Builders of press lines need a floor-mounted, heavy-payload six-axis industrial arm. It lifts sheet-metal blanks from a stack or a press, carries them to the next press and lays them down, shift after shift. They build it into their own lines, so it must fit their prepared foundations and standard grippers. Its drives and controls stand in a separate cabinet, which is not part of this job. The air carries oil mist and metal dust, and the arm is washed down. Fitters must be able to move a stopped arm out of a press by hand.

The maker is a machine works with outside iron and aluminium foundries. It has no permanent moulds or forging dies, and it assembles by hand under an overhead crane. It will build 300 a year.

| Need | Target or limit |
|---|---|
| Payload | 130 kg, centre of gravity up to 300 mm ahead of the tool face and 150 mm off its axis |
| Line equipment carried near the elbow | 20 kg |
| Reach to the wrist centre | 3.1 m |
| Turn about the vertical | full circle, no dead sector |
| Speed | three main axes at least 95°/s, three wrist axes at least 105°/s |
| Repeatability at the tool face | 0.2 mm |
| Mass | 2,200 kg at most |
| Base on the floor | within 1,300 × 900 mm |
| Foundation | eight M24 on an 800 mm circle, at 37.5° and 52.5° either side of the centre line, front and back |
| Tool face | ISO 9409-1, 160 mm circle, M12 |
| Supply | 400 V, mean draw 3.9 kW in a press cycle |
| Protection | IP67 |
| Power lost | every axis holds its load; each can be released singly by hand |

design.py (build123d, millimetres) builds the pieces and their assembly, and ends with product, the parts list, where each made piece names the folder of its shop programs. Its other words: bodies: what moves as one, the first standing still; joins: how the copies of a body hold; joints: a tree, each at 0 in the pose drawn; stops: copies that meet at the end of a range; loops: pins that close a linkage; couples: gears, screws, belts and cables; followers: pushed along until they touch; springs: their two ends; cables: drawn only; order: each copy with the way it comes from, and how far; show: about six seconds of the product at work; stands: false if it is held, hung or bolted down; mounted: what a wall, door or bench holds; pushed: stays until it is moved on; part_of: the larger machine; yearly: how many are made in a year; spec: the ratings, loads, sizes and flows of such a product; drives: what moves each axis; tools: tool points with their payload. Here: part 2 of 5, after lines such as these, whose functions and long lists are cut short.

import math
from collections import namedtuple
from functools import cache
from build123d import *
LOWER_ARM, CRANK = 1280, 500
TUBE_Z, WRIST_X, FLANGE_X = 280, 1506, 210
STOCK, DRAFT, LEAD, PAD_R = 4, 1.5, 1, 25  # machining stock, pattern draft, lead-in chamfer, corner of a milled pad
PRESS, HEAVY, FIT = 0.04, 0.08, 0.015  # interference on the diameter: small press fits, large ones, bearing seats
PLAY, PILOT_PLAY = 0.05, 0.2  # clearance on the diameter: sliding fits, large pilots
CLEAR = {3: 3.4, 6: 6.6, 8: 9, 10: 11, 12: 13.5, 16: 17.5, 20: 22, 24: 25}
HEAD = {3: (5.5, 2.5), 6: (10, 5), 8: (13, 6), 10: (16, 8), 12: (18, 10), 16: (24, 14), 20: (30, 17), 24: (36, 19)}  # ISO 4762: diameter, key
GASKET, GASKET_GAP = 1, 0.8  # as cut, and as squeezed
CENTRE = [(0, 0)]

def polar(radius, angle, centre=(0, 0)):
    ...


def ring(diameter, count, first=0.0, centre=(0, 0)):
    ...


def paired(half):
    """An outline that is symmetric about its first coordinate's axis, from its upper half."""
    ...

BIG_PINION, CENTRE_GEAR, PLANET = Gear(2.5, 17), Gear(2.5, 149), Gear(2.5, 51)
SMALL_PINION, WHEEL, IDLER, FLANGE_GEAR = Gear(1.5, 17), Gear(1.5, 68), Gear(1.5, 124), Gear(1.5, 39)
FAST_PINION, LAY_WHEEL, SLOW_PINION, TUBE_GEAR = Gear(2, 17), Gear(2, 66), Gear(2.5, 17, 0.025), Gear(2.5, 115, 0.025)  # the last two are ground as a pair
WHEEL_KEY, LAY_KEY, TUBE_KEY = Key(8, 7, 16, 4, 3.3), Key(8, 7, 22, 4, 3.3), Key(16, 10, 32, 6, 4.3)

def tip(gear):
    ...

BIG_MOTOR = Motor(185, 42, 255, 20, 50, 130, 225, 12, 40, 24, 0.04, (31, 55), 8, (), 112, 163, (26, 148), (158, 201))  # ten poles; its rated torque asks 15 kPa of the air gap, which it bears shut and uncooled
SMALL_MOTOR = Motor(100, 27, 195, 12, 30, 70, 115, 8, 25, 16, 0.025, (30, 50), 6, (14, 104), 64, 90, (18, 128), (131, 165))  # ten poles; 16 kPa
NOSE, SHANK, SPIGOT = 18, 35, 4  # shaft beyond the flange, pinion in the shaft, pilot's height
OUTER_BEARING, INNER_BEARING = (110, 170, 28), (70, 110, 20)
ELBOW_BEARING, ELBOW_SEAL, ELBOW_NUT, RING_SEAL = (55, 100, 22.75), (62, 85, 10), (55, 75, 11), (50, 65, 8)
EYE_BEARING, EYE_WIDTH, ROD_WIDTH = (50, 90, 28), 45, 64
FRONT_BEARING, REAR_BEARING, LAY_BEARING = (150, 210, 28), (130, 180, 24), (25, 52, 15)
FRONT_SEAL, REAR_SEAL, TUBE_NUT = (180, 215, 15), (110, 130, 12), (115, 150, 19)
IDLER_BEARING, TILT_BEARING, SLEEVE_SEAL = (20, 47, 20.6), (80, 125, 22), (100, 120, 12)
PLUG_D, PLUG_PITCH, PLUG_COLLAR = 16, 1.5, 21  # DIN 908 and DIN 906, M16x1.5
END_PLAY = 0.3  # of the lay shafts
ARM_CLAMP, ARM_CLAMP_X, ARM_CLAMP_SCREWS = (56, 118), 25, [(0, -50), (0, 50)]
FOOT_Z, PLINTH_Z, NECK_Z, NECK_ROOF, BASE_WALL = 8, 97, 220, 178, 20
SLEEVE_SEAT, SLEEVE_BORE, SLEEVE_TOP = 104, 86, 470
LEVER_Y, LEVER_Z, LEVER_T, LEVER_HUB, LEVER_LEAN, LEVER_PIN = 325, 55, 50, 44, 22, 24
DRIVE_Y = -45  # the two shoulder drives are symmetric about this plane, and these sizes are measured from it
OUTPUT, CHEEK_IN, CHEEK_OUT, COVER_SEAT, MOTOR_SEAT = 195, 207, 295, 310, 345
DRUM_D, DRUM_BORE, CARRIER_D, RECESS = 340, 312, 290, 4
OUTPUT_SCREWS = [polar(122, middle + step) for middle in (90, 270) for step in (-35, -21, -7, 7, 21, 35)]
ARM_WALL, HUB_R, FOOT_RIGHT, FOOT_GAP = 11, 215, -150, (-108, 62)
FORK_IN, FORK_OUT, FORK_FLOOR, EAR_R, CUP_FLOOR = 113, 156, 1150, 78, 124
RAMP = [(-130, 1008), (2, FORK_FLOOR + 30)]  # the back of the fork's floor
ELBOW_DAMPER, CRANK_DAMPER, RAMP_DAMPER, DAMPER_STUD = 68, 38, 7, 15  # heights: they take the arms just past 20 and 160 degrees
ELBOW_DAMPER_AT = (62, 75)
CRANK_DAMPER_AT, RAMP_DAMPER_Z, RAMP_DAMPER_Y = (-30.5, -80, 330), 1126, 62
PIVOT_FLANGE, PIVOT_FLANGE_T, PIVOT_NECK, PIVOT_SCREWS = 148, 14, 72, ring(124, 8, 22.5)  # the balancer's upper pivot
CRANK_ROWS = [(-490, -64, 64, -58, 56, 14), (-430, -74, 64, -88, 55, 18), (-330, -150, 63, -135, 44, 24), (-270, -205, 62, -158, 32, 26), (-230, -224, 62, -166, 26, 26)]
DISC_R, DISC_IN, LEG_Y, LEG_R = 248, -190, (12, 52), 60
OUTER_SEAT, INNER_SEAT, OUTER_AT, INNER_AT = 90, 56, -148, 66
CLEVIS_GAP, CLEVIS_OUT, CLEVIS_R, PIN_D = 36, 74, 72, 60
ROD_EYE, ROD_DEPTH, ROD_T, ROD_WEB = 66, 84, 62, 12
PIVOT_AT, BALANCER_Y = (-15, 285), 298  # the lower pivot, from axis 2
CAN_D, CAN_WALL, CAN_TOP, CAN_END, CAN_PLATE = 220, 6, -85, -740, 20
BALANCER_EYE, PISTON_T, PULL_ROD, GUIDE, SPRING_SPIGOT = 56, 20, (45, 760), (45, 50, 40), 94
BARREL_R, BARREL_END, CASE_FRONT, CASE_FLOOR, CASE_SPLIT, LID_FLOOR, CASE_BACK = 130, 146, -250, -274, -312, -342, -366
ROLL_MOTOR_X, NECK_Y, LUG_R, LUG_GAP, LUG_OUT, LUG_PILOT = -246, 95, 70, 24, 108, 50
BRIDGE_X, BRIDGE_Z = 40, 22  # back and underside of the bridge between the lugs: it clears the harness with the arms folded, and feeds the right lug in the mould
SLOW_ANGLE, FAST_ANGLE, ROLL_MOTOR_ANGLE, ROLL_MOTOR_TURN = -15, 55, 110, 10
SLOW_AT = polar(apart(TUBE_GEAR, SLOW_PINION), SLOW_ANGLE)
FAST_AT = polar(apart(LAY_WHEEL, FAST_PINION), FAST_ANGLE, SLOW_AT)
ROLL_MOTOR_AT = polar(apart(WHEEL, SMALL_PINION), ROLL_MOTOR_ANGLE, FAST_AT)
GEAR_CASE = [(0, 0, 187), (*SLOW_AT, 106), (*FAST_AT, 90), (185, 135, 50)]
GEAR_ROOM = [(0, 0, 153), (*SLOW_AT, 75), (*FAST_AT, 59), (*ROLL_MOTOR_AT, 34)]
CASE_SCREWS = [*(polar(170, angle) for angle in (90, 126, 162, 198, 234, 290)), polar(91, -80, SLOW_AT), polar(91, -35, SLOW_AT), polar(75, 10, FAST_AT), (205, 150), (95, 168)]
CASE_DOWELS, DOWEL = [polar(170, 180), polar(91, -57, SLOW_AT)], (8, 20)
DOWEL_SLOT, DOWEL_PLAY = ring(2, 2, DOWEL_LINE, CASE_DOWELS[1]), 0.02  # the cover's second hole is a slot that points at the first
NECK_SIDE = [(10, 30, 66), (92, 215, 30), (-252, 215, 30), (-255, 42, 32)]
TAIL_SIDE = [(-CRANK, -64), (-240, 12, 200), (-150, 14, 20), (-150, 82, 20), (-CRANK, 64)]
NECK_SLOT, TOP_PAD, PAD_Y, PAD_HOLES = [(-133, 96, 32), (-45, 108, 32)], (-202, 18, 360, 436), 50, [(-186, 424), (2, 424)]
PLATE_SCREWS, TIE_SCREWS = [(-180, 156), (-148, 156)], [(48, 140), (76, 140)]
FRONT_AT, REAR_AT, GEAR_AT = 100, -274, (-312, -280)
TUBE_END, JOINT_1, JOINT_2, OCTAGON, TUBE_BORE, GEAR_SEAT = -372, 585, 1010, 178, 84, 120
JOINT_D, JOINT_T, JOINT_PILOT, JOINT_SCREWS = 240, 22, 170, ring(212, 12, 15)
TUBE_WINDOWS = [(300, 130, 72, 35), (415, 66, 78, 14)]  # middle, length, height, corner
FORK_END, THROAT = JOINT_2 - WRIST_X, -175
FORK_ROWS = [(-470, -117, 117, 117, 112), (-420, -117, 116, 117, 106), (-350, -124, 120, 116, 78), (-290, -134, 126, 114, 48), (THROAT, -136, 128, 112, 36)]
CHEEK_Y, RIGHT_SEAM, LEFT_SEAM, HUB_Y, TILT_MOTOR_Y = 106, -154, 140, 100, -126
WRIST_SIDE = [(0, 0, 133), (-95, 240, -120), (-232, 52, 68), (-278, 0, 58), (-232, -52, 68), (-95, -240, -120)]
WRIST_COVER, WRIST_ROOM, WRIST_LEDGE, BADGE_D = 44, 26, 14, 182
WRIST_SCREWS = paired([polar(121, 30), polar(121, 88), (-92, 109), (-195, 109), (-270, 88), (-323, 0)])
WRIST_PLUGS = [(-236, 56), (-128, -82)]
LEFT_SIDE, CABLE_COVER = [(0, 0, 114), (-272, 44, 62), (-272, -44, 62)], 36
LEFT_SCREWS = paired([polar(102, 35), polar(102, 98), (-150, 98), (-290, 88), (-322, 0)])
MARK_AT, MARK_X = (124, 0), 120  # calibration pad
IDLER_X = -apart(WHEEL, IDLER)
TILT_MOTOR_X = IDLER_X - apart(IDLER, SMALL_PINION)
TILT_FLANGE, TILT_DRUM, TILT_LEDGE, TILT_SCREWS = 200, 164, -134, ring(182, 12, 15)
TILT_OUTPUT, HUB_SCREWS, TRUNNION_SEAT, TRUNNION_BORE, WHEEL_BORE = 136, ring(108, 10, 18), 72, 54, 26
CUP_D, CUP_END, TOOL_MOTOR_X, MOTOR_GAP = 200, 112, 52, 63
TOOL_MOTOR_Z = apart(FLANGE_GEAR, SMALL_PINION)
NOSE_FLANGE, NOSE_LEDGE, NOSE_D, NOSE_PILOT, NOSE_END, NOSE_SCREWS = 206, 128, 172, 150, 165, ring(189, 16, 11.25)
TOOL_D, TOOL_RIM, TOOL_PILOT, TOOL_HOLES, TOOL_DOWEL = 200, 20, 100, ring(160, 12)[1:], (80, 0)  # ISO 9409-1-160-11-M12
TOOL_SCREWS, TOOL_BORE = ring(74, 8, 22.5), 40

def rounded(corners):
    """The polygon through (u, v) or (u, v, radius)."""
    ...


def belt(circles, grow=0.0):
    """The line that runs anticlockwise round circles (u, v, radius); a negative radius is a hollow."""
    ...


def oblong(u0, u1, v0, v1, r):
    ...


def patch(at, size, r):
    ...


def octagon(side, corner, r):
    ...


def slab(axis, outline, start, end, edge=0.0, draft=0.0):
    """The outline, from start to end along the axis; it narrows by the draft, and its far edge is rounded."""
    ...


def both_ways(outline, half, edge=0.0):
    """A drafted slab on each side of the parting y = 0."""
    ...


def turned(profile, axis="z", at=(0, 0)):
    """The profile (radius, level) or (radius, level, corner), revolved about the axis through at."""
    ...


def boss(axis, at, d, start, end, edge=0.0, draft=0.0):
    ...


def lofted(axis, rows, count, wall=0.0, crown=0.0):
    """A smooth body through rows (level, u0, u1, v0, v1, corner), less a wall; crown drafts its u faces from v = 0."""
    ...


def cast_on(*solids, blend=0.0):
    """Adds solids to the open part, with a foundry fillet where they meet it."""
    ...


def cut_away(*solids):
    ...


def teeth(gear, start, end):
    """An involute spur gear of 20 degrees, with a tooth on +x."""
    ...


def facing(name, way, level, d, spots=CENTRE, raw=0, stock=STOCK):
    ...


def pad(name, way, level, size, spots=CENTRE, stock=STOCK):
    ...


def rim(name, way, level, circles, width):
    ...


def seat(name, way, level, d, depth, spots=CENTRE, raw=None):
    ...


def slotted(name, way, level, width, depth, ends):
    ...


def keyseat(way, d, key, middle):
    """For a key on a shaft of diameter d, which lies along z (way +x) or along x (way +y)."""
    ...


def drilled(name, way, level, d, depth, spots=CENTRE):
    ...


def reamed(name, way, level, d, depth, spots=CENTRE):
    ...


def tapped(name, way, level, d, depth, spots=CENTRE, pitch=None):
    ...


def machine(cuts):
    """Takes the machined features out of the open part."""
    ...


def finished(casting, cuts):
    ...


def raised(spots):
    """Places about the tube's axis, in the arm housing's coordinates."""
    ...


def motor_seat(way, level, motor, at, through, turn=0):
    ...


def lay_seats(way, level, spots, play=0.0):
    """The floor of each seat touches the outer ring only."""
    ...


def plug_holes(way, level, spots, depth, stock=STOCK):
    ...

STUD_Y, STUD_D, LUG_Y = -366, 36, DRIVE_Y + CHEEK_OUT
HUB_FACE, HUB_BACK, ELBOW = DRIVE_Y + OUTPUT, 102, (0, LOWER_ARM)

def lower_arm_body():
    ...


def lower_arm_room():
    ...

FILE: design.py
def ear_cuts(way, side):
    return [facing("ear", way, side * FORK_OUT, 2 * EAR_R + 2, [ELBOW], raw=ELBOW_SEAL[1] - 2 * STOCK),
            seat("elbow bearing", way, side * FORK_OUT, ELBOW_BEARING[1] - PRESS, FORK_OUT - CUP_FLOOR, [ELBOW], raw=ELBOW_SEAL[1] - 2 * STOCK),
            seat("elbow seal", way, side * CUP_FLOOR, ELBOW_SEAL[1], CUP_FLOOR - FORK_IN + 1, [ELBOW])]


RAMP_RUN = (RAMP[1][0] - RAMP[0][0]) / (RAMP[1][1] - RAMP[0][1])
DAMPER_SEATS = [Plane((*ELBOW_DAMPER_AT, FORK_FLOOR)), Plane(CRANK_DAMPER_AT, z_dir=(-1, 0, 0)),
                *(Plane((RAMP[0][0] + RAMP_RUN * (RAMP_DAMPER_Z - RAMP[0][1]), side * RAMP_DAMPER_Y, RAMP_DAMPER_Z), z_dir=(-1, 0, RAMP_RUN)) for side in (-1, 1))]
LOWER_ARM_CUTS = [
    facing("hub", "+y", HUB_FACE, 2 * HUB_R + 4, raw=INNER_BEARING[1] - 2 * STOCK, stock=FORK_OUT + STOCK - HUB_FACE),
    seat("carrier pilot", "+y", HUB_FACE, CARRIER_D, RECESS, raw=INNER_BEARING[1] - 2 * STOCK),
    seat("inner bearing", "+y", HUB_FACE - RECESS, INNER_BEARING[1] - FIT, HUB_FACE - RECESS - FOOT_GAP[1] + 1),
    tapped("carrier screws", "+y", HUB_FACE - RECESS, 16, 34, OUTPUT_SCREWS),
    facing("foot", "-y", FOOT_RIGHT, 250, raw=OUTER_BEARING[1] - 2 * STOCK),
    seat("outer bearing", "-y", FOOT_RIGHT, OUTER_BEARING[1] - FIT, FOOT_GAP[0] - FOOT_RIGHT + 1),
    *ear_cuts("+y", 1), *ear_cuts("-y", -1),
    tapped("pivot screws", "+y", FORK_OUT, 10, 20, [(u, LOWER_ARM + v) for u, v in PIVOT_SCREWS]),
    tapped("clamp screws", "+z", FORK_FLOOR, 6, 12, [(ARM_CLAMP_X + u, v) for u, v in ARM_CLAMP_SCREWS]),
    *(tapped("dampers", plane, 1, 8, DAMPER_STUD + 8) for plane in DAMPER_SEATS),
]


def make_lower_arm():
    return finished(lower_arm_body() - lower_arm_room(), LOWER_ARM_CUTS)


DISC_FACE, CLEVIS = DRIVE_Y - OUTPUT, (-CRANK, 0)


def clevis_room(side):
    """Room for the rod's eye, and for its shank at 20 degrees to the crank or the tail."""
    reach = (-CRANK + 300, side * (300 * math.tan(math.radians(20)) - 58))
    corners = [(-CRANK - 110, -side * 90), (-CRANK + 20, -side * 90), (-CRANK + 80, -side * 29, 20), reach, (reach[0], side * 110), (-CRANK - 110, side * 110)]
    return slab("y", rounded(corners), -CLEVIS_GAP, CLEVIS_GAP)


def clevis_cuts():
    return [facing("clevis", "-y", -CLEVIS_OUT, 100, [CLEVIS]), facing("clevis", "+y", CLEVIS_OUT, 100, [CLEVIS]),
            seat("rod pin", "-y", -CLEVIS_OUT, PIN_D, 2 * CLEVIS_OUT + 1, [CLEVIS])]


def clevis_ears():
    return [turned([(0, 0), (CLEVIS_R, 0), (CLEVIS_R - 2, side * (CLEVIS_OUT - 2), 10), (49, side * (CLEVIS_OUT - 2)), (47, side * (CLEVIS_OUT + STOCK)), (0, side * (CLEVIS_OUT + STOCK))], "y", CLEVIS) for side in (-1, 1)]


@cache
def parallel_arm_body():
    with BuildPart() as arm:
        add(lofted("x", CRANK_ROWS, 10))
        cast_on(*clevis_ears(), blend=12)
        cast_on(slab("y", belt([(0, 0, DISC_R), (-262, -128, 42)]), DISC_IN, DISC_FACE + 4, 10, DRAFT))
        cast_on(boss("y", (0, 0), CARRIER_D + 36, DISC_FACE + 10, DISC_FACE - STOCK, draft=8), boss("y", (0, 0), 140, DISC_IN - 10, DISC_IN + 10, draft=8))
        cast_on(slab("y", belt([(0, 0, LEG_R), (-262, 2, 22), (-262, -105, 22)]), LEG_Y[0], LEG_Y[1], 6))
        cast_on(boss("y", (0, 0), 92, LEG_Y[1] - 10, LEG_Y[1] + STOCK + 2))
    return arm.part


@cache
def parallel_arm_room():
    hollow = lofted("x", CRANK_ROWS, 10, 15) & slab("y", oblong(-420, -246, -200, 100, 10), -200, 100)
    with BuildPart() as room:
        add(clevis_room(1))
        cast_on(hollow, slab("x", oblong(-150, -10, -125, -2, 25), -270, -170))
        cast_on(boss("y", CLEVIS, PIN_D - 2 * STOCK, -120, 120), boss("y", (0, 0), OUTER_SEAT - 2 * STOCK, DISC_FACE - 50, DISC_IN + 50), boss("y", (0, 0), INNER_SEAT - 2 * STOCK, DISC_IN + 49, 110))
    return room.part


PARALLEL_ARM_CUTS = [
    facing("disc", "-y", DISC_FACE, CARRIER_D + 42, raw=OUTER_SEAT - 2 * STOCK),
    seat("carrier pilot", "-y", DISC_FACE, CARRIER_D, RECESS, raw=OUTER_SEAT - 2 * STOCK),
    seat("outer shaft", "-y", DISC_FACE + RECESS, OUTER_SEAT, DISC_IN + 11 - DISC_FACE - RECESS),
    seat("inner shaft", "-y", LEG_Y[0], INNER_SEAT, LEG_Y[1] - LEG_Y[0] + 7),
    tapped("carrier screws", "-y", DISC_FACE + RECESS, 16, 34, OUTPUT_SCREWS),
    facing("inner hub", "+y", LEG_Y[1] + 2, 98, raw=INNER_SEAT - 2 * STOCK),
    *clevis_cuts(),
]


def make_parallel_arm():
    return finished(parallel_arm_body() - parallel_arm_room(), PARALLEL_ARM_CUTS)


ROD_ENDS = [(0, 0), (0, LOWER_ARM)]


@cache
def rod_body():
    a, b = ROD_DEPTH / 2 + 80, 85
    side = belt([(0, 0, ROD_EYE), (a, b, -80), (a, LOWER_ARM - b, -80), (0, LOWER_ARM, ROD_EYE), (-a, LOWER_ARM - b, -80), (-a, b, -80)])
    with BuildPart() as rod:
        add(both_ways(side, ROD_T / 2, 5))
        cut_away(*(slab("y", oblong(-30, 30, 100, LOWER_ARM - 100, 22), way * (ROD_T / 2 + 1), way * ROD_WEB / 2, 6, 6) for way in (-1, 1)))
        cast_on(*(boss("y", at, 116, 0, way * (ROD_WIDTH / 2 + STOCK), draft=3) for at in ROD_ENDS for way in (-1, 1)))
    return rod.part


def rod_room():
    return Compound([boss("y", at, EYE_BEARING[1] - 2 * STOCK, -70, 70) for at in ROD_ENDS])


ROD_CUTS = [
    facing("eyes", "+y", ROD_WIDTH / 2, 120, ROD_ENDS, raw=EYE_BEARING[1] - 2 * STOCK),
    facing("eyes", "-y", -ROD_WIDTH / 2, 120, ROD_ENDS, raw=EYE_BEARING[1] - 2 * STOCK),
    seat("bearing seats", "-y", -ROD_WIDTH / 2, EYE_BEARING[1] - FIT, ROD_WIDTH + 1, ROD_ENDS),
]


def make_rod():
    return finished(rod_body() - rod_room(), ROD_CUTS)


TUBE_AXIS = raised(CENTRE)[0]


@cache
def housing_body():
    barrel = [(0, -262), (158, -262), (158, CASE_FRONT - 2), (BARREL_R, -228, 40), (BARREL_R, 116, 8), (137, 124, 5), (137, BARREL_END + STOCK), (0, BARREL_END + STOCK)]
    with BuildPart() as housing:
        add(both_ways(belt(NECK_SIDE), NECK_Y, 14))
        cast_on(both_ways(rounded(TAIL_SIDE), CLEVIS_OUT - 6, 10), blend=12)
        cast_on(*clevis_ears(), *(boss("y", (0, 0), 2 * LUG_R, 0, side * (LUG_OUT + STOCK), 12, DRAFT) for side in (-1, 1)))
        cast_on(turned(barrel, "x", TUBE_AXIS))
        cast_on(slab("x", belt(raised(GEAR_CASE)), CASE_SPLIT - STOCK, CASE_FRONT, 10), blend=6)
        cast_on(boss("x", raised([ROLL_MOTOR_AT])[0], 128, CASE_FRONT - 10, ROLL_MOTOR_X + STOCK))
        cast_on(both_ways(oblong(*TOP_PAD, 6), PAD_Y, 3), blend=6)
        cast_on(boss("x", (-146, TUBE_Z + 10), 46, -262, -185, 10), boss("x", (-132, TUBE_Z - 78), 60, -262, -215, 12), blend=6)
        cast_on(*(boss("y", (x, TUBE_Z), 20, -120, -BARREL_R - 4, 3, 8) for x in (-20, 60)))
    return housing.part


@cache
def housing_room():
    bore = [(0, -300), (REAR_BEARING[1] / 2 - STOCK, -300), (REAR_BEARING[1] / 2 - STOCK, REAR_AT + REAR_BEARING[2] - STOCK), (82, REAR_AT + REAR_BEARING[2] - STOCK), (82, -232), (118, -205, 15), (118, 60, 15), (97, 84),
            (97, FRONT_AT + STOCK), (FRONT_BEARING[1] / 2 - STOCK, FRONT_AT + STOCK), (FRONT_BEARING[1] / 2 - STOCK, 230), (0, 230)]
    with BuildPart() as room:
        add(turned(bore, "x", TUBE_AXIS))
        cast_on(slab("x", belt(raised(GEAR_ROOM)), -380, CASE_FLOOR, 5))
        cast_on(slab("y", belt([(58, 78, 14), (68, 130, 14), (-232, 140, 12), (-225, 50, 22), (-100, 18, 22)]), -NECK_Y + 18, NECK_Y - 18))
        cast_on(slab("y", belt([(-365, 34, 14), (-215, 46, 18)]), -45, 45), *(boss("y", (0, 0), LUG_PILOT - 2 * STOCK, side * (LUG_OUT + 50), side * (LUG_OUT - 35), 3) for side in (-1, 1)))
        cast_on(slab("y", belt(NECK_SLOT), -150, 150), slab("x", oblong(-50, 50, 72, 128, 18), 20, 170))
        cast_on(slab("y", rounded([(-110, -110), (130, -110), (130, BRIDGE_Z), (BRIDGE_X, BRIDGE_Z, 12), (BRIDGE_X, 100), (-110, 100)]), -LUG_GAP, LUG_GAP))
        cast_on(clevis_room(-1), boss("y", CLEVIS, PIN_D - 2 * STOCK, -120, 120))
    return room.part


def lug_cuts(way, side):
    return [facing("elbow lug", way, side * LUG_OUT, 2 * LUG_R), seat("elbow shaft", way, side * LUG_OUT, LUG_PILOT, 34),
            tapped("elbow shaft thread", way, side * (LUG_OUT - 34), 24, 40)]


HOUSING_CUTS = [
    facing("barrel end", "+x", BARREL_END, 280, [TUBE_AXIS], raw=FRONT_BEARING[1] - 2 * STOCK),
    seat("front seal", "+x", BARREL_END, FRONT_SEAL[1], FRONT_SEAL[2], [TUBE_AXIS], raw=FRONT_BEARING[1] - 2 * STOCK),
    seat("front bearing", "+x", BARREL_END - FRONT_SEAL[2], FRONT_BEARING[1] - FIT, BARREL_END - FRONT_SEAL[2] - FRONT_AT, [TUBE_AXIS], raw=192),
    facing("motor face", "+x", ROLL_MOTOR_X, 130, raised([ROLL_MOTOR_AT]), stock=12),
    *motor_seat("+x", ROLL_MOTOR_X, SMALL_MOTOR, raised([ROLL_MOTOR_AT])[0], 29, ROLL_MOTOR_TURN),
    rim("cover face", "-x", CASE_SPLIT, raised(GEAR_CASE), 80),
    seat("rear bearing", "-x", CASE_FLOOR, REAR_BEARING[1] - FIT, REAR_BEARING[2], [TUBE_AXIS], raw=162),
    *lay_seats("-x", CASE_FLOOR, raised([SLOW_AT, FAST_AT])),
    reamed("dowels", "-x", CASE_SPLIT, DOWEL[0], 11, raised(CASE_DOWELS)),
    tapped("cover screws", "-x", CASE_SPLIT, 8, 18, raised(CASE_SCREWS)),
    *lug_cuts("-y", -1), *lug_cuts("+y", 1), *clevis_cuts(),
    tapped("bracket screws", "-y", -NECK_Y, 6, 12, PLATE_SCREWS + TIE_SCREWS),
    tapped("load pad", "-y", -PAD_Y, 10, 20, PAD_HOLES), tapped("load pad", "+y", PAD_Y, 10, 20, PAD_HOLES),
]


def make_arm_housing():
    return finished(housing_body() - housing_room(), HOUSING_CUTS)


CASE_LEDGE_X = CASE_SPLIT - 14
CASE_PLUGS = [(60, 112), (60, -112)]


@cache
def rear_cover_body():
    with BuildPart() as cover:
        add(slab("x", belt(GEAR_CASE), CASE_SPLIT - GASKET_GAP + STOCK, CASE_LEDGE_X - 2, 3, DRAFT))
        cast_on(slab("x", belt(GEAR_ROOM, 10), CASE_LEDGE_X + 2, CASE_BACK, 12, DRAFT), blend=6)
        cut_away(slab("x", belt(GEAR_ROOM), CASE_SPLIT + STOCK + 1, LID_FLOOR, 4, 2), boss("x", (0, 0), 116, LID_FLOOR + 1, CASE_BACK - 1, draft=2))
    return cover.part


REAR_COVER_CUTS = [
    rim("joint face", "+x", CASE_SPLIT - GASKET_GAP, GEAR_CASE, 80),
    *lay_seats("+x", LID_FLOOR, [SLOW_AT, FAST_AT], END_PLAY),
    reamed("dowel", "+x", CASE_SPLIT - GASKET_GAP, DOWEL[0], 10, CASE_DOWELS[:1]),
    slotted("dowel slot", "+x", CASE_SPLIT - GASKET_GAP, DOWEL[0] + DOWEL_PLAY, 10, DOWEL_SLOT),
    seat("rear seal", "-x", CASE_BACK, REAR_SEAL[1], REAR_SEAL[2], raw=112),
    facing("screw seats", "-x", CASE_LEDGE_X, 16, CASE_SCREWS, stock=-CASE_BACK + CASE_LEDGE_X),
    drilled("cover screws", "-x", CASE_LEDGE_X, CLEAR[8], 20, CASE_SCREWS),
    *plug_holes("-x", CASE_BACK + 3, CASE_PLUGS, 24, 3),
]


def make_rear_cover():
    return finished(rear_cover_body(), REAR_COVER_CUTS)


# The tube's turned faces, from its rear end forward: (radius, x)
REAR_JOURNAL, FRONT_JOURNAL, TUBE_KEY_AT = (REAR_BEARING[0] + FIT) / 2, (FRONT_BEARING[0] + 0.06) / 2, (GEAR_AT[0] + REAR_AT) / 2  # the front ring is tight; the nut slides the rear one to its preload
TUBE_RELIEF = (TUBE_NUT[0] - 3, GEAR_AT[0] - 4, GEAR_AT[0])  # where the thread runs out
TUBE_JOURNALS = [(REAR_SEAL[0] / 2 - 2, TUBE_END), (REAR_SEAL[0] / 2, TUBE_END + 4), (REAR_SEAL[0] / 2, -336), (TUBE_NUT[0] / 2, -333.5), (TUBE_NUT[0] / 2, GEAR_AT[0]), ((GEAR_SEAT + HEAVY) / 2 - 1, GEAR_AT[0]), ((GEAR_SEAT + HEAVY) / 2, GEAR_AT[0] + 2),
                 ((GEAR_SEAT + HEAVY) / 2, REAR_AT + 1), (REAR_JOURNAL - 1, REAR_AT + 1), (REAR_JOURNAL, REAR_AT + 2), (REAR_JOURNAL, -240), (66, -240), (66, 88),
                 (FRONT_JOURNAL, 97), (FRONT_JOURNAL, FRONT_AT + FRONT_BEARING[2]), (FRONT_SEAL[0] / 2 - 2, FRONT_AT + FRONT_BEARING[2]), (FRONT_SEAL[0] / 2, 131), (FRONT_SEAL[0] / 2, 149)]


def joint_flange(x):
    """The turned outline of a flange that ends at x, from its back round to its spigot."""
    r, spigot = JOINT_D / 2, (JOINT_PILOT - PILOT_PLAY) / 2
    return [(95, x - JOINT_T), (r - 1, x - JOINT_T), (r, x - JOINT_T + 1), (r, x - 1), (r - 1, x), (spigot, x), (spigot, x + RECESS - 1), (spigot - 1, x + RECESS)]


def flange_blank(x):
    return [(JOINT_D / 2 + 3, x - JOINT_T - 3), (JOINT_D / 2 + 3, x + RECESS), (0, x + RECESS)]


def outside(profile):
    """What the lathe takes off outside a profile."""
    return turned([*profile, (140, profile[-1][1]), (140, profile[0][1])], "x")


@cache
def tube_body():
    blank = [(0, TUBE_END), (59, TUBE_END), (59, -340), (64, GEAR_AT[0] - 4), (64, REAR_AT - 3), (69, REAR_AT - 3), (70, 80), (79, 94), (79, 124), (94, 124), (94, 146), (112, 146), (112, 160, 6), (90, 240, 60), (80, 300), (80, 480), (91, 500), (91, JOINT_1 - JOINT_T - 3), *flange_blank(JOINT_1)]
    with BuildPart() as tube:
        add(turned(blank, "x"))
        cast_on(slab("x", octagon(OCTAGON, 52, 14), 200, 528, 6), blend=12)
    return tube.part


@cache
def tube_room():
    bore = [(0, TUBE_END - 70), (TUBE_BORE / 2, TUBE_END - 70), (TUBE_BORE / 2, -260), (50, -200), (50, 80), (68, 165), (72, 250), (72, 520), (64, 560), (64, JOINT_1 + 80), (0, JOINT_1 + 80)]
    with BuildPart() as room:
        add(turned(bore, "x"))
        cast_on(*(slab("y", patch((x, 0), (length, height), r), -130, 0) for x, length, height, r in TUBE_WINDOWS))
    return room.part


TUBE_CUTS = [keyseat("+y", GEAR_SEAT, TUBE_KEY, TUBE_KEY_AT), drilled("flange screws", "+x", JOINT_1, CLEAR[12], JOINT_T + 2, JOINT_SCREWS)]


def make_arm_tube():
    with BuildPart() as tube:
        add(tube_body() - tube_room())
        cut_away(outside(TUBE_JOURNALS), outside(joint_flange(JOINT_1)), outside([(95, JOINT_1 - JOINT_T - 4), (95, JOINT_1 - JOINT_T)]))
        cut_away(outside([(TUBE_RELIEF[0] / 2, x) for x in TUBE_RELIEF[1:]]))
        machine(TUBE_CUTS)
    return tube.part


@cache
def extender_body():
    blank = [(0, JOINT_1 - STOCK), (JOINT_D / 2 + 1, JOINT_1 - STOCK), (JOINT_D / 2 + 1, JOINT_1 + 40, 14), (88, JOINT_1 + 54, 18), (87, 700), (80, 730), (80, 880), (89, 920), (90, JOINT_2 - JOINT_T - 3), *flange_blank(JOINT_2)]
    with BuildPart() as extender:
        add(turned(blank, "x"))
        cast_on(slab("x", octagon(OCTAGON - 2, 52, 12), JOINT_1 + 40, 935, 6))
    return extender.part


def extender_room():
    return turned([(0, JOINT_1 - 70), (66, JOINT_1 - 70), (66, JOINT_1 + 20), (70, JOINT_1 + 70), (70, JOINT_2 - 60), (64, JOINT_2 - 20), (64, JOINT_2 + 70), (0, JOINT_2 + 70)], "x")


def socket_cuts(x, raw):
    return [facing("flange", "-x", x, JOINT_D + 10, raw=raw), seat("pilot", "-x", x, JOINT_PILOT, RECESS + 1, raw=raw), tapped("flange screws", "-x", x, 12, 24, JOINT_SCREWS)]


EXTENDER_CUTS = [*socket_cuts(JOINT_1, 132), drilled("flange screws", "+x", JOINT_2, CLEAR[12], JOINT_T + 2, JOINT_SCREWS)]


def make_extender():
    with BuildPart() as extender:
        add(extender_body() - extender_room())
        cut_away(outside(joint_flange(JOINT_2)), outside([(95, JOINT_2 - JOINT_T - 4), (95, JOINT_2 - JOINT_T)]))
        machine(EXTENDER_CUTS)
    return extender.part


TILT_MOTOR_AT = (TILT_MOTOR_X, 0)


@cache
def fork_body():
    r = JOINT_D / 2
    with BuildPart() as fork:
        add(lofted("x", [(x, y0, y1, -h, h, corner) for x, y0, y1, h, corner in FORK_ROWS], 10))
        cut_away(*(slab("y", rounded([(-170, side * 74), (-212, side * 126), (-170, side * 126)]), -CHEEK_Y - 15, CHEEK_Y + 15) for side in (-1, 1)))
        cast_on(boss("x", (0, 0), 2 * r + 2, FORK_END - STOCK, FORK_END + 36, 5), blend=12)
        cast_on(slab("y", belt(WRIST_SIDE), RIGHT_SEAM - STOCK, -CHEEK_Y, 12), slab("y", belt(LEFT_SIDE), LEFT_SEAM + STOCK, CHEEK_Y, 8), blend=12)
        cast_on(slab("y", oblong(-415, -300, -46, 46, 22), -90, -132, 10, 6), slab("y", oblong(-415, -300, -46, 46, 22), 90, 128, 10, 6))
        cast_on(boss("y", (0, 0), 190, CHEEK_Y + 6, CHEEK_Y - 2, 1), slab("x", patch(MARK_AT, (22, 74), 10), 92, MARK_X, 3))
    return fork.part


@cache
def fork_room():
    with BuildPart() as room:
        add(turned([(0, FORK_END - 70), (66, FORK_END - 70), (66, FORK_END + 30), (100, FORK_END + 62, 15), (100, -330), (0, -330)], "x"))
        cast_on(slab("x", oblong(-104, 106, -98, 98, 50), -345, -215, 20))
        cast_on(slab("y", oblong(TILT_MOTOR_X - 58, TILT_MOTOR_X + 61, -55, 55, 12), TILT_MOTOR_Y + STOCK, 200))
        cast_on(slab("y", belt([(-200, 0, 40), (-110, 0, 40)]), LEFT_SEAM - 18, 200))
        cast_on(boss("y", (0, 0), TILT_DRUM - 2 * STOCK, -210, 0), boss("y", (0, 0), 108, 0, 200))
    return room.part


FORK_CUTS = [
    *socket_cuts(FORK_END, 132),
    pad("right cover face", "-y", RIGHT_SEAM, (490, 286), [(-100, 0)]),
    seat("reducer flange", "-y", RIGHT_SEAM, TILT_FLANGE + 1, TILT_LEDGE - RIGHT_SEAM, raw=TILT_DRUM - 2 * STOCK),
    seat("reducer seat", "-y", TILT_LEDGE, TILT_DRUM, -CHEEK_Y - TILT_LEDGE + 1),
    tapped("reducer screws", "-y", TILT_LEDGE, 8, 18, TILT_SCREWS),
    reamed("idler pin", "-y", RIGHT_SEAM, 16, 30, [(IDLER_X, 0)]),
    tapped("cover screws", "-y", RIGHT_SEAM, 8, 19, WRIST_SCREWS),
    pad("left cover face", "+y", LEFT_SEAM, (490, 286), [(-100, 0)]),
    seat("support bearing", "+y", LEFT_SEAM, TILT_BEARING[1] - FIT, TILT_BEARING[2] + 6, raw=108),
    tapped("cover screws", "+y", LEFT_SEAM, 8, 19, LEFT_SCREWS),
    pad("motor face", "+y", TILT_MOTOR_Y, (106, 106), [TILT_MOTOR_AT]),
    *motor_seat("+y", TILT_MOTOR_Y, SMALL_MOTOR, TILT_MOTOR_AT, 29),
    tapped("calibration pad", "+x", MARK_X, 6, 10, [(MARK_AT[0], z) for z in (-12, 12)]),
]


def make_wrist_fork():
    return finished(fork_body() - fork_room(), FORK_CUTS)


WRIST_POCKET = [(0, 0, 100), (IDLER_X, 0, tip(IDLER) + 4), (-232, 52, 36), (TILT_MOTOR_X - 8, 0, 48), (-232, -52, 36), (IDLER_X, 0, tip(IDLER) + 4)]
CABLE_POCKET = [(0, 0, 86), (-245, 0, 58)]


def bevelled(circles, band, height, edge, slope):
    """A cover's outside: a drafted band, then a slope."""
    return slab("z", belt(circles), -STOCK, band, draft=DRAFT).fuse(slab("z", belt(circles, -(band + STOCK) * math.tan(math.radians(DRAFT))), band, height, edge, slope))


@cache
def wrist_cover_body():
    with BuildPart() as cover:
        add(bevelled(WRIST_SIDE, 14, WRIST_COVER, 9, 36))
        cut_away(slab("z", belt(WRIST_POCKET), -STOCK - 1, WRIST_ROOM, 5, 2), boss("z", (0, 0), BADGE_D + 6, WRIST_COVER + 1, WRIST_COVER - 3, draft=40))
    return cover.part


WRIST_COVER_CUTS = [
    pad("joint face", "-z", 0, (490, 286), [(-100, 0)]),
    facing("screw seats", "+z", WRIST_LEDGE, 17, WRIST_SCREWS, stock=WRIST_COVER - WRIST_LEDGE),
    drilled("cover screws", "+z", WRIST_LEDGE, CLEAR[8], 20, WRIST_SCREWS),
    *plug_holes("+z", WRIST_COVER - 3, WRIST_PLUGS, 18, 3),
]

def make_wrist_cover():
    return finished(wrist_cover_body(), WRIST_COVER_CUTS)


@cache
def cable_cover_body():
    with BuildPart() as cover:
        add(bevelled(LEFT_SIDE, 10, CABLE_COVER, 12, 32))
        cut_away(slab("z", belt(CABLE_POCKET), -STOCK - 1, WRIST_ROOM + 2, 8, 10))
    return cover.part


CABLE_COVER_CUTS = [
    pad("joint face", "-z", 0, (460, 240), [(-110, 0)]),
    facing("screw seats", "+z", WRIST_LEDGE, 17, LEFT_SCREWS, stock=CABLE_COVER - WRIST_LEDGE),
    drilled("cover screws", "+z", WRIST_LEDGE, CLEAR[8], 20, LEFT_SCREWS),
]


def make_cable_cover():
    return finished(cable_cover_body(), CABLE_COVER_CUTS)


TOOL_MOTOR_AT = (0, TOOL_MOTOR_Z)
CUP_PLUG_X, CUP_PLUG_R, CUP_PLUG_ANGLE, CUP_BOSS_D = 86, NOSE_FLANGE / 2 + 1, 67.5, 30
CUP_PLUG = Plane((CUP_PLUG_X, *polar(CUP_PLUG_R, CUP_PLUG_ANGLE)), z_dir=(0, *polar(1, CUP_PLUG_ANGLE)))


@cache
def tilt_body():
    r = CUP_D / 2
    with BuildPart() as tilt:
        add(turned([(0, -12), (r - 6, -12, 30), (r, 50, 200), (r, CUP_END - 26), (NOSE_FLANGE / 2, CUP_END - 22), (NOSE_FLANGE / 2, CUP_END + STOCK), (0, CUP_END + STOCK)], "x"))
        cast_on(*(boss("y", (0, 0), 164, 0, side * (HUB_Y + STOCK), 4, DRAFT) for side in (-1, 1)), blend=6)
        cast_on(boss("z", (0, 0), CUP_BOSS_D, -12, STOCK - 1, 1).moved(CUP_PLUG.location))
    return tilt.part


@cache
def tilt_room():
    with BuildPart() as room:
        add(slab("z", rounded(paired([(TOOL_MOTOR_X - STOCK, MOTOR_GAP - 5, 3), (-20, MOTOR_GAP + 4, 60), (-150, MOTOR_GAP + 4)])), -68, 150))
        cast_on(boss("y", (0, 0), TRUNNION_SEAT - 2 * STOCK, 0, 150), slab("y", oblong(-150, -30, -120, 0, 10), -MOTOR_GAP - 2, MOTOR_GAP + 2))
        cast_on(boss("x", (0, 0), NOSE_PILOT - 2 * STOCK, CUP_END + 60, TOOL_MOTOR_X + 25, 4))
    return room.part


TILT_CUTS = [
    facing("reducer face", "+x", CUP_END, NOSE_FLANGE + 6, raw=NOSE_PILOT - 2 * STOCK),
    seat("gear room", "+x", CUP_END, NOSE_PILOT, 28),
    tapped("reducer screws", "+x", CUP_END, 8, 18, NOSE_SCREWS),
    pad("motor face", "-x", TOOL_MOTOR_X, (108, 136), [(0, TOOL_MOTOR_Z + 14)]),
    *motor_seat("-x", TOOL_MOTOR_X, SMALL_MOTOR, TOOL_MOTOR_AT, 27),
    facing("right hub", "-y", -HUB_Y, 170),
    seat("carrier pilot", "-y", -HUB_Y, TILT_OUTPUT, RECESS, raw=0),
    tapped("carrier screws", "-y", RECESS - HUB_Y, 10, 22, HUB_SCREWS),
    facing("left hub", "+y", HUB_Y, 170, raw=TRUNNION_SEAT - 2 * STOCK),
    seat("trunnion", "+y", HUB_Y, TRUNNION_SEAT, 46),
    facing("oil plug seat", CUP_PLUG, 0, CUP_BOSS_D + 6),
    tapped("oil plug", CUP_PLUG, 0, PLUG_D, 39, pitch=PLUG_PITCH),
]


def make_tilt_housing():
    return finished(tilt_body() - tilt_room(), TILT_CUTS)


# Turned pieces. Each profile runs from the small bore or axis at the low end outward, up the outside and back inside: (radius, z).

def stepped(*steps, edge=0.5):
    """A turned outline through (diameter, from, to) steps, with the outer corner of each step chamfered."""
    points = []
    for k, (d, start, end) in enumerate(steps):
        r = d / 2
        drops = [r - steps[i][0] / 2 if 0 <= i < len(steps) else r for i in (k - 1, k + 1)]
        first, last = (0 if drop < 0.2 else drop if drop < 0.8 else min(edge, drop / 2) for drop in drops)
        points += [(r - first, start), (r, start + first)] if first else [(r, start)]
        points += [(r, end - last), (r - last, end)] if last else [(r, end)]
    return [b for a, b in zip([(-1, 0), *points], points) if math.dist(a, b) > 1e-6]


def solid(*steps, edge=0.5):
    return [(0, steps[0][1]), *stepped(*steps, edge=edge), (0, steps[-1][2])]


def hollow(steps, bores, edge=0.5):
    """The same round a stepped bore, whose mouths are chamfered."""
    inside = [(d / 2, z) for d, start, end in bores for z in (start, end)]
    (r0, z0), (r1, z1) = inside[0], inside[-1]
    inside = [(r0 + edge, z0), (r0, z0 + edge), *inside[1:-1], (r1, z1 - edge), (r1 + edge, z1)]
    return [*stepped(*steps, edge=edge), *reversed(inside)]


def lathed(profile, cuts=()):
    with BuildPart() as piece:
        add(turned(profile))
        machine(cuts)
    return piece.part


def keyway_top(profile, key):
    return min(r for r, _ in profile) + key.way


def geared(profile, gear, start, end, key=None):
    """A turned blank with teeth between start and end, and a keyway in its bore."""
    with BuildPart() as piece:
        add(turned(profile))
        cut_away(boss("z", (0, 0), 2 * tip(gear) + 4, start, end) - teeth(gear, start - 1, end + 1))
        if key:
            cut_away(slab("z", rounded(paired([(0, key.width / 2), (keyway_top(profile, key), key.width / 2)])), start - 20, end + 20))
    return piece.part


SLEEVE_Z = NECK_Z - RECESS - 1
SLEEVE = hollow([(SLEEVE_SEAT + HEAVY, NECK_ROOF + 2, SLEEVE_Z), (118, SLEEVE_Z, SLEEVE_Z + 6), (SLEEVE_SEAL[0], SLEEVE_Z + 6, SLEEVE_TOP)], [(SLEEVE_BORE, NECK_ROOF + 2, SLEEVE_TOP)], 1.5)
LEVER_PIN_SHAPE = solid((LEVER_PIN + PRESS, 0, 112), edge=1)
LEVER_PIN_CUTS = [tapped("puller thread", "+z", 112, 10, 16)]
STUD = solid((STUD_D + PRESS, -40, 0), (50, 0, 8), (40, 8, 52), edge=1.5)
OUTER_SHAFT = hollow([(OUTER_SEAT + HEAVY, DISC_FACE + RECESS + 1, DISC_IN + 10), (122, DISC_IN + 10, OUTER_AT), (OUTER_BEARING[0] + FIT, OUTER_AT, OUTER_AT + OUTER_BEARING[2] - 1)], [(56, DISC_FACE + RECESS + 1, OUTER_AT + OUTER_BEARING[2] - 1)], 1)
WASHER_AT = INNER_AT + INNER_BEARING[2]
GROOVE = (67, WASHER_AT + 3, WASHER_AT + 5.65)  # for a circlip DIN 471 70x2.5
INNER_SHAFT = solid((INNER_SEAT + HEAVY, LEG_Y[0] + 2, LEG_Y[1] + 2), (80, LEG_Y[1] + 2, INNER_AT), (INNER_BEARING[0] + FIT, INNER_AT, WASHER_AT + 11), edge=1)
BEARING_WASHER = hollow([(82, 0, 3)], [(INNER_BEARING[0] + 0.2, 0, 3)])

EYE_HALF, PIN_END, SLEEVE_LEDGE = EYE_BEARING[2] / 2, 44, CLEVIS_OUT - 10
ROD_PIN = solid((74, -CLEVIS_OUT - 6, -CLEVIS_OUT), (PIN_D + HEAVY, -CLEVIS_OUT, -EYE_HALF), (EYE_BEARING[0], -EYE_HALF, PIN_END), edge=1)
ROD_PIN_CUTS = [tapped("lock screw", "+z", PIN_END, 12, 26), tapped("puller thread", "-z", -CLEVIS_OUT - 6, 20, 25)]
LOCK_SLEEVE = hollow([(PIN_D - PLAY, EYE_HALF, CLEVIS_OUT + 0.5), (74, CLEVIS_OUT + 0.5, CLEVIS_OUT + 6)], [(EYE_BEARING[0] + PLAY, EYE_HALF, PIN_END + 2), (CLEAR[12], PIN_END + 2, SLEEVE_LEDGE), (22, SLEEVE_LEDGE, CLEVIS_OUT + 6)])
ROD_RING, EYE_RING = (hollow([(EYE_BEARING[1] + HEAVY, EYE_HALF, width / 2)], [(PIN_D + 3, EYE_HALF, width / 2)]) for width in (ROD_WIDTH, EYE_WIDTH))
LOCK_WASHER = hollow([(PIN_D, EYE_HALF, EYE_WIDTH / 2 + 2)], [(CLEAR[12], EYE_HALF, EYE_WIDTH / 2 + 2)])
BALANCER_PIN = solid((PIN_D + HEAVY, LUG_Y - BALANCER_Y - 70, -EYE_HALF), (EYE_BEARING[0], -EYE_HALF, EYE_HALF - 1), edge=1)
BALANCER_PIN_CUTS = [tapped("lock screw", "+z", EYE_HALF - 1, 12, 26)]

CONE_BACK = CUP_FLOOR + ELBOW_BEARING[2]
NUT_END = CONE_BACK + ELBOW_NUT[2]
ELBOW_STEPS = [(24, LUG_OUT - 66, LUG_OUT - 39), (19.5, LUG_OUT - 39, LUG_OUT - 32), (LUG_PILOT - 0.02, LUG_OUT - 32, LUG_OUT), (ELBOW_SEAL[0], LUG_OUT, CUP_FLOOR - 0.5),
               (ELBOW_BEARING[0] + FIT, CUP_FLOOR - 0.5, CONE_BACK - 4), (ELBOW_NUT[0], CONE_BACK - 4, NUT_END + 2), (RING_SEAL[0], NUT_END + 2, NUT_END + 14)]
ELBOW_SHAFT = solid(*ELBOW_STEPS, edge=1)
ELBOW_THREADS = [(24, 3, LUG_OUT - 66, LUG_OUT - 39), (ELBOW_NUT[0], 2, NUT_END + 2, CONE_BACK - 1)]
ELBOW_SHAFT_CUTS = [drilled("pin spanner", "+z", NUT_END + 14, 8, 10, ring(34, 4))]
RING_SEAL_AT = NUT_END + 4
RING_END = RING_SEAL_AT + RING_SEAL[2]
ELBOW_RING = hollow([(ELBOW_BEARING[1] + PRESS, CONE_BACK + 2, FORK_OUT), (108, FORK_OUT, FORK_OUT + 5), (84, FORK_OUT + 5, RING_END)],
                    [(ELBOW_NUT[1] + 1, CONE_BACK + 2, NUT_END + 2), (60, NUT_END + 2, RING_SEAL_AT), (RING_SEAL[1], RING_SEAL_AT, RING_END)])  # its lip seal closes the right bearing
PIVOT_LEDGE, PIVOT_SHOULDER, PIVOT_END, POCKET_FLOOR = FORK_OUT + PIVOT_FLANGE_T, BALANCER_Y - EYE_WIDTH / 2 - 2, BALANCER_Y + EYE_HALF - 1, NUT_END + 17
PIVOT_SHAPE = [(0, CONE_BACK + 2), *stepped((ELBOW_BEARING[1] - PRESS - PLAY, CONE_BACK + 2, FORK_OUT), (PIVOT_FLANGE, FORK_OUT, PIVOT_LEDGE), edge=1), (52, PIVOT_LEDGE),
               *stepped((PIVOT_NECK, PIVOT_LEDGE + 22, PIVOT_SHOULDER), (PIN_D, PIVOT_SHOULDER, BALANCER_Y - EYE_HALF), (EYE_BEARING[0], BALANCER_Y - EYE_HALF, PIVOT_END), edge=1)[1:], (0, PIVOT_END)]
PIVOT_POCKET = [(39.5, CONE_BACK + 2), (39, CONE_BACK + 2.5), (39, NUT_END + 3), (27, NUT_END + 3), (27, POCKET_FLOOR), (12.2, POCKET_FLOOR)]  # room for the elbow's nut and shaft
PIVOT_CUTS = [tapped("lock screw", "+z", PIVOT_END, 12, 26), drilled("start hole", "-z", POCKET_FLOOR, 25, 1), drilled("flange screws", "+z", PIVOT_LEDGE, CLEAR[10], PIVOT_FLANGE_T + 2, PIVOT_SCREWS)]

CAN_BORE, CAN_LIP = CAN_D - 2 * CAN_WALL, 10
CAN_FIT = CAN_BORE - 2  # what goes into the tube, whose raw bore strays by 0.9 either way
CAN_HEAD = hollow([(CAN_FIT, CAN_TOP - CAN_PLATE, CAN_TOP - CAN_LIP), (CAN_D, CAN_TOP - CAN_LIP, CAN_TOP)], [(CLEAR[20], CAN_TOP - CAN_PLATE, CAN_TOP)], 1.5)
CAN_LID = hollow([(CAN_D, CAN_END, CAN_END + CAN_LIP), (CAN_FIT, CAN_END + CAN_LIP, CAN_END + CAN_PLATE), (SPRING_SPIGOT, CAN_END + CAN_PLATE, CAN_END + GUIDE[2])], [(GUIDE[1], CAN_END, CAN_END + GUIDE[2])], 1)
CAN_LID_CUTS = [drilled("vents", "-z", CAN_END, 6, GUIDE[2] + 2, ring(80, 2))]
PISTON = solid((SPRING_SPIGOT, -12, 0), (CAN_FIT - 2, 0, PISTON_T), edge=1)
PISTON_GROOVE = (CAN_FIT - 5, 5, 14.8)  # for a guide ring 9.7 x 2.5
PISTON_CUTS = [tapped("rod thread", "-z", -12, 20, PISTON_T + 21), drilled("vents", "-z", -12, 8, PISTON_T + 14, ring(80, 2))]
ROD_STUD, ROD_RELIEF = 30, 5
PULL_ROD_SHAPE = solid((20, -ROD_STUD, -ROD_RELIEF), (16.4, -ROD_RELIEF, 0), (PULL_ROD[0], 0, PULL_ROD[1] - 12), (16.4, PULL_ROD[1] - 12, PULL_ROD[1] - 12 + ROD_RELIEF), (20, PULL_ROD[1] - 12 + ROD_RELIEF, PULL_ROD[1] - 12 + ROD_STUD), edge=1.5)
PULL_ROD_THREADS = [(20, 2.5, -ROD_STUD, -ROD_RELIEF), (20, 2.5, PULL_ROD[1] - 12 + ROD_STUD, PULL_ROD[1] - 12 + ROD_RELIEF)]
EYE_SIDE = [(-BALANCER_EYE, CAN_TOP), (BALANCER_EYE, CAN_TOP), (BALANCER_EYE, BALANCER_EYE, BALANCER_EYE), (-BALANCER_EYE, BALANCER_EYE, BALANCER_EYE)]
EYE_CUTS = [seat("bearing seat", "-y", -EYE_WIDTH / 2, EYE_BEARING[1] - FIT, EYE_WIDTH + 1), tapped("rod thread", "-z", CAN_TOP, 20, 46)]


def pinion(motor, gear):
    near, far = motor.teeth
    neck, ledge = motor.socket + motor.grip, -far + motor.axial + 1
    return hollow([(2 * tip(gear), -far, -near), (neck, -near, SHANK - NOSE)], [(HEAD[motor.axial][0] + 1, -far, ledge), (CLEAR[motor.axial], ledge, SHANK - NOSE)])


BIG_PINION_SHAPE, SMALL_PINION_SHAPE = pinion(BIG_MOTOR, BIG_PINION), pinion(SMALL_MOTOR, SMALL_PINION)
WHEEL_FACE, WHEEL_HUB, HUB_D = 16, 4, 40
WHEEL_SHAPE = hollow([(2 * tip(WHEEL), 0, WHEEL_FACE), (HUB_D, WHEEL_FACE, WHEEL_FACE + WHEEL_HUB)], [(WHEEL_BORE, 0, WHEEL_FACE + WHEEL_HUB)])
# Axis 5's wheel slides on the reducer's input, and a washer and a screw clamp its hub to the shoulder there
WHEEL_PLAY, WHEEL_WASHER_T, WHEEL_WASHER_PILOT, CLAMP_GAP = 0.02, 5, 1.5, 0.5  # H7/g6; the gap lies between the washer's pilot and the input's end
WHEEL_SCREW, SUNK_HEAD = (10, 25), (22.4, 6, 4.4)  # ISO 10642 M10: the head's diameter, its key and the socket's depth
WHEEL_WASHER_BORE = CLEAR[WHEEL_SCREW[0]]
WHEEL_WASHER = [*stepped((WHEEL_BORE - PILOT_PLAY, -WHEEL_WASHER_PILOT, 0), (HUB_D, 0, WHEEL_WASHER_T)), (SUNK_HEAD[0] / 2, WHEEL_WASHER_T),
                (WHEEL_WASHER_BORE / 2, WHEEL_WASHER_T - (SUNK_HEAD[0] - WHEEL_WASHER_BORE) / 2), (WHEEL_WASHER_BORE / 2, 0.3 - WHEEL_WASHER_PILOT), (WHEEL_WASHER_BORE / 2 + 0.3, -WHEEL_WASHER_PILOT)]
IDLER_HUB, IDLER_SEAT = (-5.5, WHEEL_FACE + 3.5), (-2.3, WHEEL_FACE + 2.3)  # the bearing lies between a circlip and a shoulder
IDLER_GROOVE, IDLER_CLIP = (49.5, IDLER_SEAT[0] - 1.85, IDLER_SEAT[0]), (1.75, 4.4, 6.4, 2.5)  # DIN 472 47x1.75: thickness, width, lugs, plier holes
IDLER_SHAPE = hollow([(64, IDLER_HUB[0], 0), (2 * tip(IDLER), 0, WHEEL_FACE), (64, WHEEL_FACE, IDLER_HUB[1])], [(IDLER_BEARING[1] - FIT, IDLER_HUB[0], IDLER_SEAT[1]), (42, IDLER_SEAT[1], IDLER_HUB[1])])
IDLER_PIN = solid((27, -4.8, -2.3), (IDLER_BEARING[0] + FIT, -2.3, WHEEL_FACE + WHEEL_HUB), (16 + PRESS, WHEEL_FACE + WHEEL_HUB, 46))
LAY_ENDS, LAY_TEETH, WHEEL_X = (LID_FLOOR - LAY_BEARING[2] + 1, CASE_FLOOR + LAY_BEARING[2] - 1), (-338, -316), CASE_FLOOR - WHEEL_FACE - WHEEL_HUB
LAY_WHEEL_SHAPE = hollow([(HUB_D, LID_FLOOR, LAY_TEETH[0]), (2 * tip(LAY_WHEEL), *LAY_TEETH), (HUB_D, LAY_TEETH[1], -314)], [(WHEEL_BORE, LID_FLOOR, -314)])
FAST_TEETH, SLOW_TEETH = (-340, -314), (-314, -278)
LAY_JOURNAL = LAY_BEARING[0] + FIT
FAST_SHAFT = solid((LAY_JOURNAL, LAY_ENDS[0], LID_FLOOR), (28.5, LID_FLOOR, FAST_TEETH[0]), (2 * tip(FAST_PINION), *FAST_TEETH), (28.5, FAST_TEETH[1], WHEEL_X), (WHEEL_BORE + PRESS, WHEEL_X, CASE_FLOOR), (LAY_JOURNAL, CASE_FLOOR, LAY_ENDS[1]))
SLOW_SHAFT = solid((LAY_JOURNAL, LAY_ENDS[0], LID_FLOOR), (WHEEL_BORE + PRESS, LID_FLOOR, SLOW_TEETH[0]), (2 * tip(SLOW_PINION), *SLOW_TEETH), (32, SLOW_TEETH[1], CASE_FLOOR), (LAY_JOURNAL, CASE_FLOOR, LAY_ENDS[1]))
WHEEL_TOP = -RIGHT_SEAM + WHEEL_FACE + WHEEL_HUB
INPUT_END = WHEEL_TOP - WHEEL_WASHER_PILOT - CLAMP_GAP
FAST_KEY_AT, SLOW_KEY_AT, TILT_KEY_AT = (WHEEL_X + CASE_FLOOR) / 2, (LID_FLOOR + SLOW_TEETH[0]) / 2, (INPUT_END - RIGHT_SEAM) / 2
FAST_SHAFT_CUTS, SLOW_SHAFT_CUTS = [keyseat("+x", WHEEL_BORE, WHEEL_KEY, FAST_KEY_AT)], [keyseat("+x", WHEEL_BORE, LAY_KEY, SLOW_KEY_AT)]
TUBE_GEAR_SHAPE = hollow([(2 * tip(TUBE_GEAR), *GEAR_AT), (144, GEAR_AT[1], REAR_AT)], [(GEAR_SEAT, GEAR_AT[0], REAR_AT)], 1)
TUBE_GEAR_CUTS = [drilled("lightening holes", "+z", GEAR_AT[1], 24, 34, ring(212, 10))]
TILT_BEARING_AT = LEFT_SEAM - TILT_BEARING[2] - 6
TRUNNION = hollow([(TRUNNION_SEAT + HEAVY, HUB_Y - 26, HUB_Y), (TILT_BEARING[0] + FIT, HUB_Y, LEFT_SEAM - 6), (92, LEFT_SEAM - 6, LEFT_SEAM - 1)], [(TRUNNION_BORE, HUB_Y - 26, LEFT_SEAM - 1)], 1)
CARRIER_NOSE, TOOL_FLOOR, TOOL_LEDGE = 140, FLANGE_X - 8, FLANGE_X - 19
TOOL_FLANGE = hollow([(180, NOSE_END, FLANGE_X - TOOL_RIM), (TOOL_D, FLANGE_X - TOOL_RIM, FLANGE_X)], [(CARRIER_NOSE, NOSE_END, NOSE_END + RECESS), (TOOL_BORE, NOSE_END + RECESS, TOOL_FLOOR), (TOOL_PILOT, TOOL_FLOOR, FLANGE_X)], 1.5)
TOOL_FLANGE_CUTS = [facing("screw seats", "+z", TOOL_LEDGE, 18, TOOL_SCREWS, stock=TOOL_FLOOR - TOOL_LEDGE), drilled("carrier screws", "+z", TOOL_LEDGE, CLEAR[10], 24, TOOL_SCREWS),
                    tapped("tool screws", "+z", FLANGE_X, 12, 18, TOOL_HOLES), reamed("tool dowel", "+z", FLANGE_X, 12, 15, [TOOL_DOWEL])]


def make_cable_sleeve():
    return lathed(SLEEVE)


def make_lever_pin():
    return lathed(LEVER_PIN_SHAPE, LEVER_PIN_CUTS)


def make_link_stud():
    return lathed(STUD)


def make_outer_shaft():
    return lathed(OUTER_SHAFT)


def make_bearing_washer():
    return lathed(BEARING_WASHER)


def make_rod_pin():
    return lathed(ROD_PIN, ROD_PIN_CUTS)


def make_lock_sleeve():
    return lathed(LOCK_SLEEVE)


def make_rod_ring():
    return lathed(ROD_RING)


def make_eye_ring():
    return lathed(EYE_RING)


def make_lock_washer():
    return lathed(LOCK_WASHER)


def make_balancer_pin():
    return lathed(BALANCER_PIN, BALANCER_PIN_CUTS)


def make_elbow_shaft():
    return lathed(ELBOW_SHAFT, ELBOW_SHAFT_CUTS)


def make_elbow_ring():
    return lathed(ELBOW_RING)


def make_balancer_pivot():
    with BuildPart() as pivot:
        add(turned(PIVOT_SHAPE))
        cut_away(turned([(0, CONE_BACK + 2), *PIVOT_POCKET, (0, POCKET_FLOOR)]))
        machine(PIVOT_CUTS)
    return pivot.part


def make_can_head():
    return lathed(CAN_HEAD)


def make_can_lid():
    return lathed(CAN_LID, CAN_LID_CUTS)


def make_piston():
    with BuildPart() as piston:
        add(turned(PISTON))
        cut_away(collar(PISTON_GROOVE[0], CAN_BORE, *PISTON_GROOVE[1:]))
        machine(PISTON_CUTS)
    return piston.part


def make_pull_rod():
    return lathed(PULL_ROD_SHAPE)


def make_wheel_washer():
    return lathed(WHEEL_WASHER)


def make_idler_pin():
    return lathed(IDLER_PIN)


def make_trunnion():
    return lathed(TRUNNION)


def make_tool_flange():
    return lathed(TOOL_FLANGE, TOOL_FLANGE_CUTS)


def make_big_pinion():
    return geared(BIG_PINION_SHAPE, BIG_PINION, -BIG_MOTOR.teeth[1], -BIG_MOTOR.teeth[0])
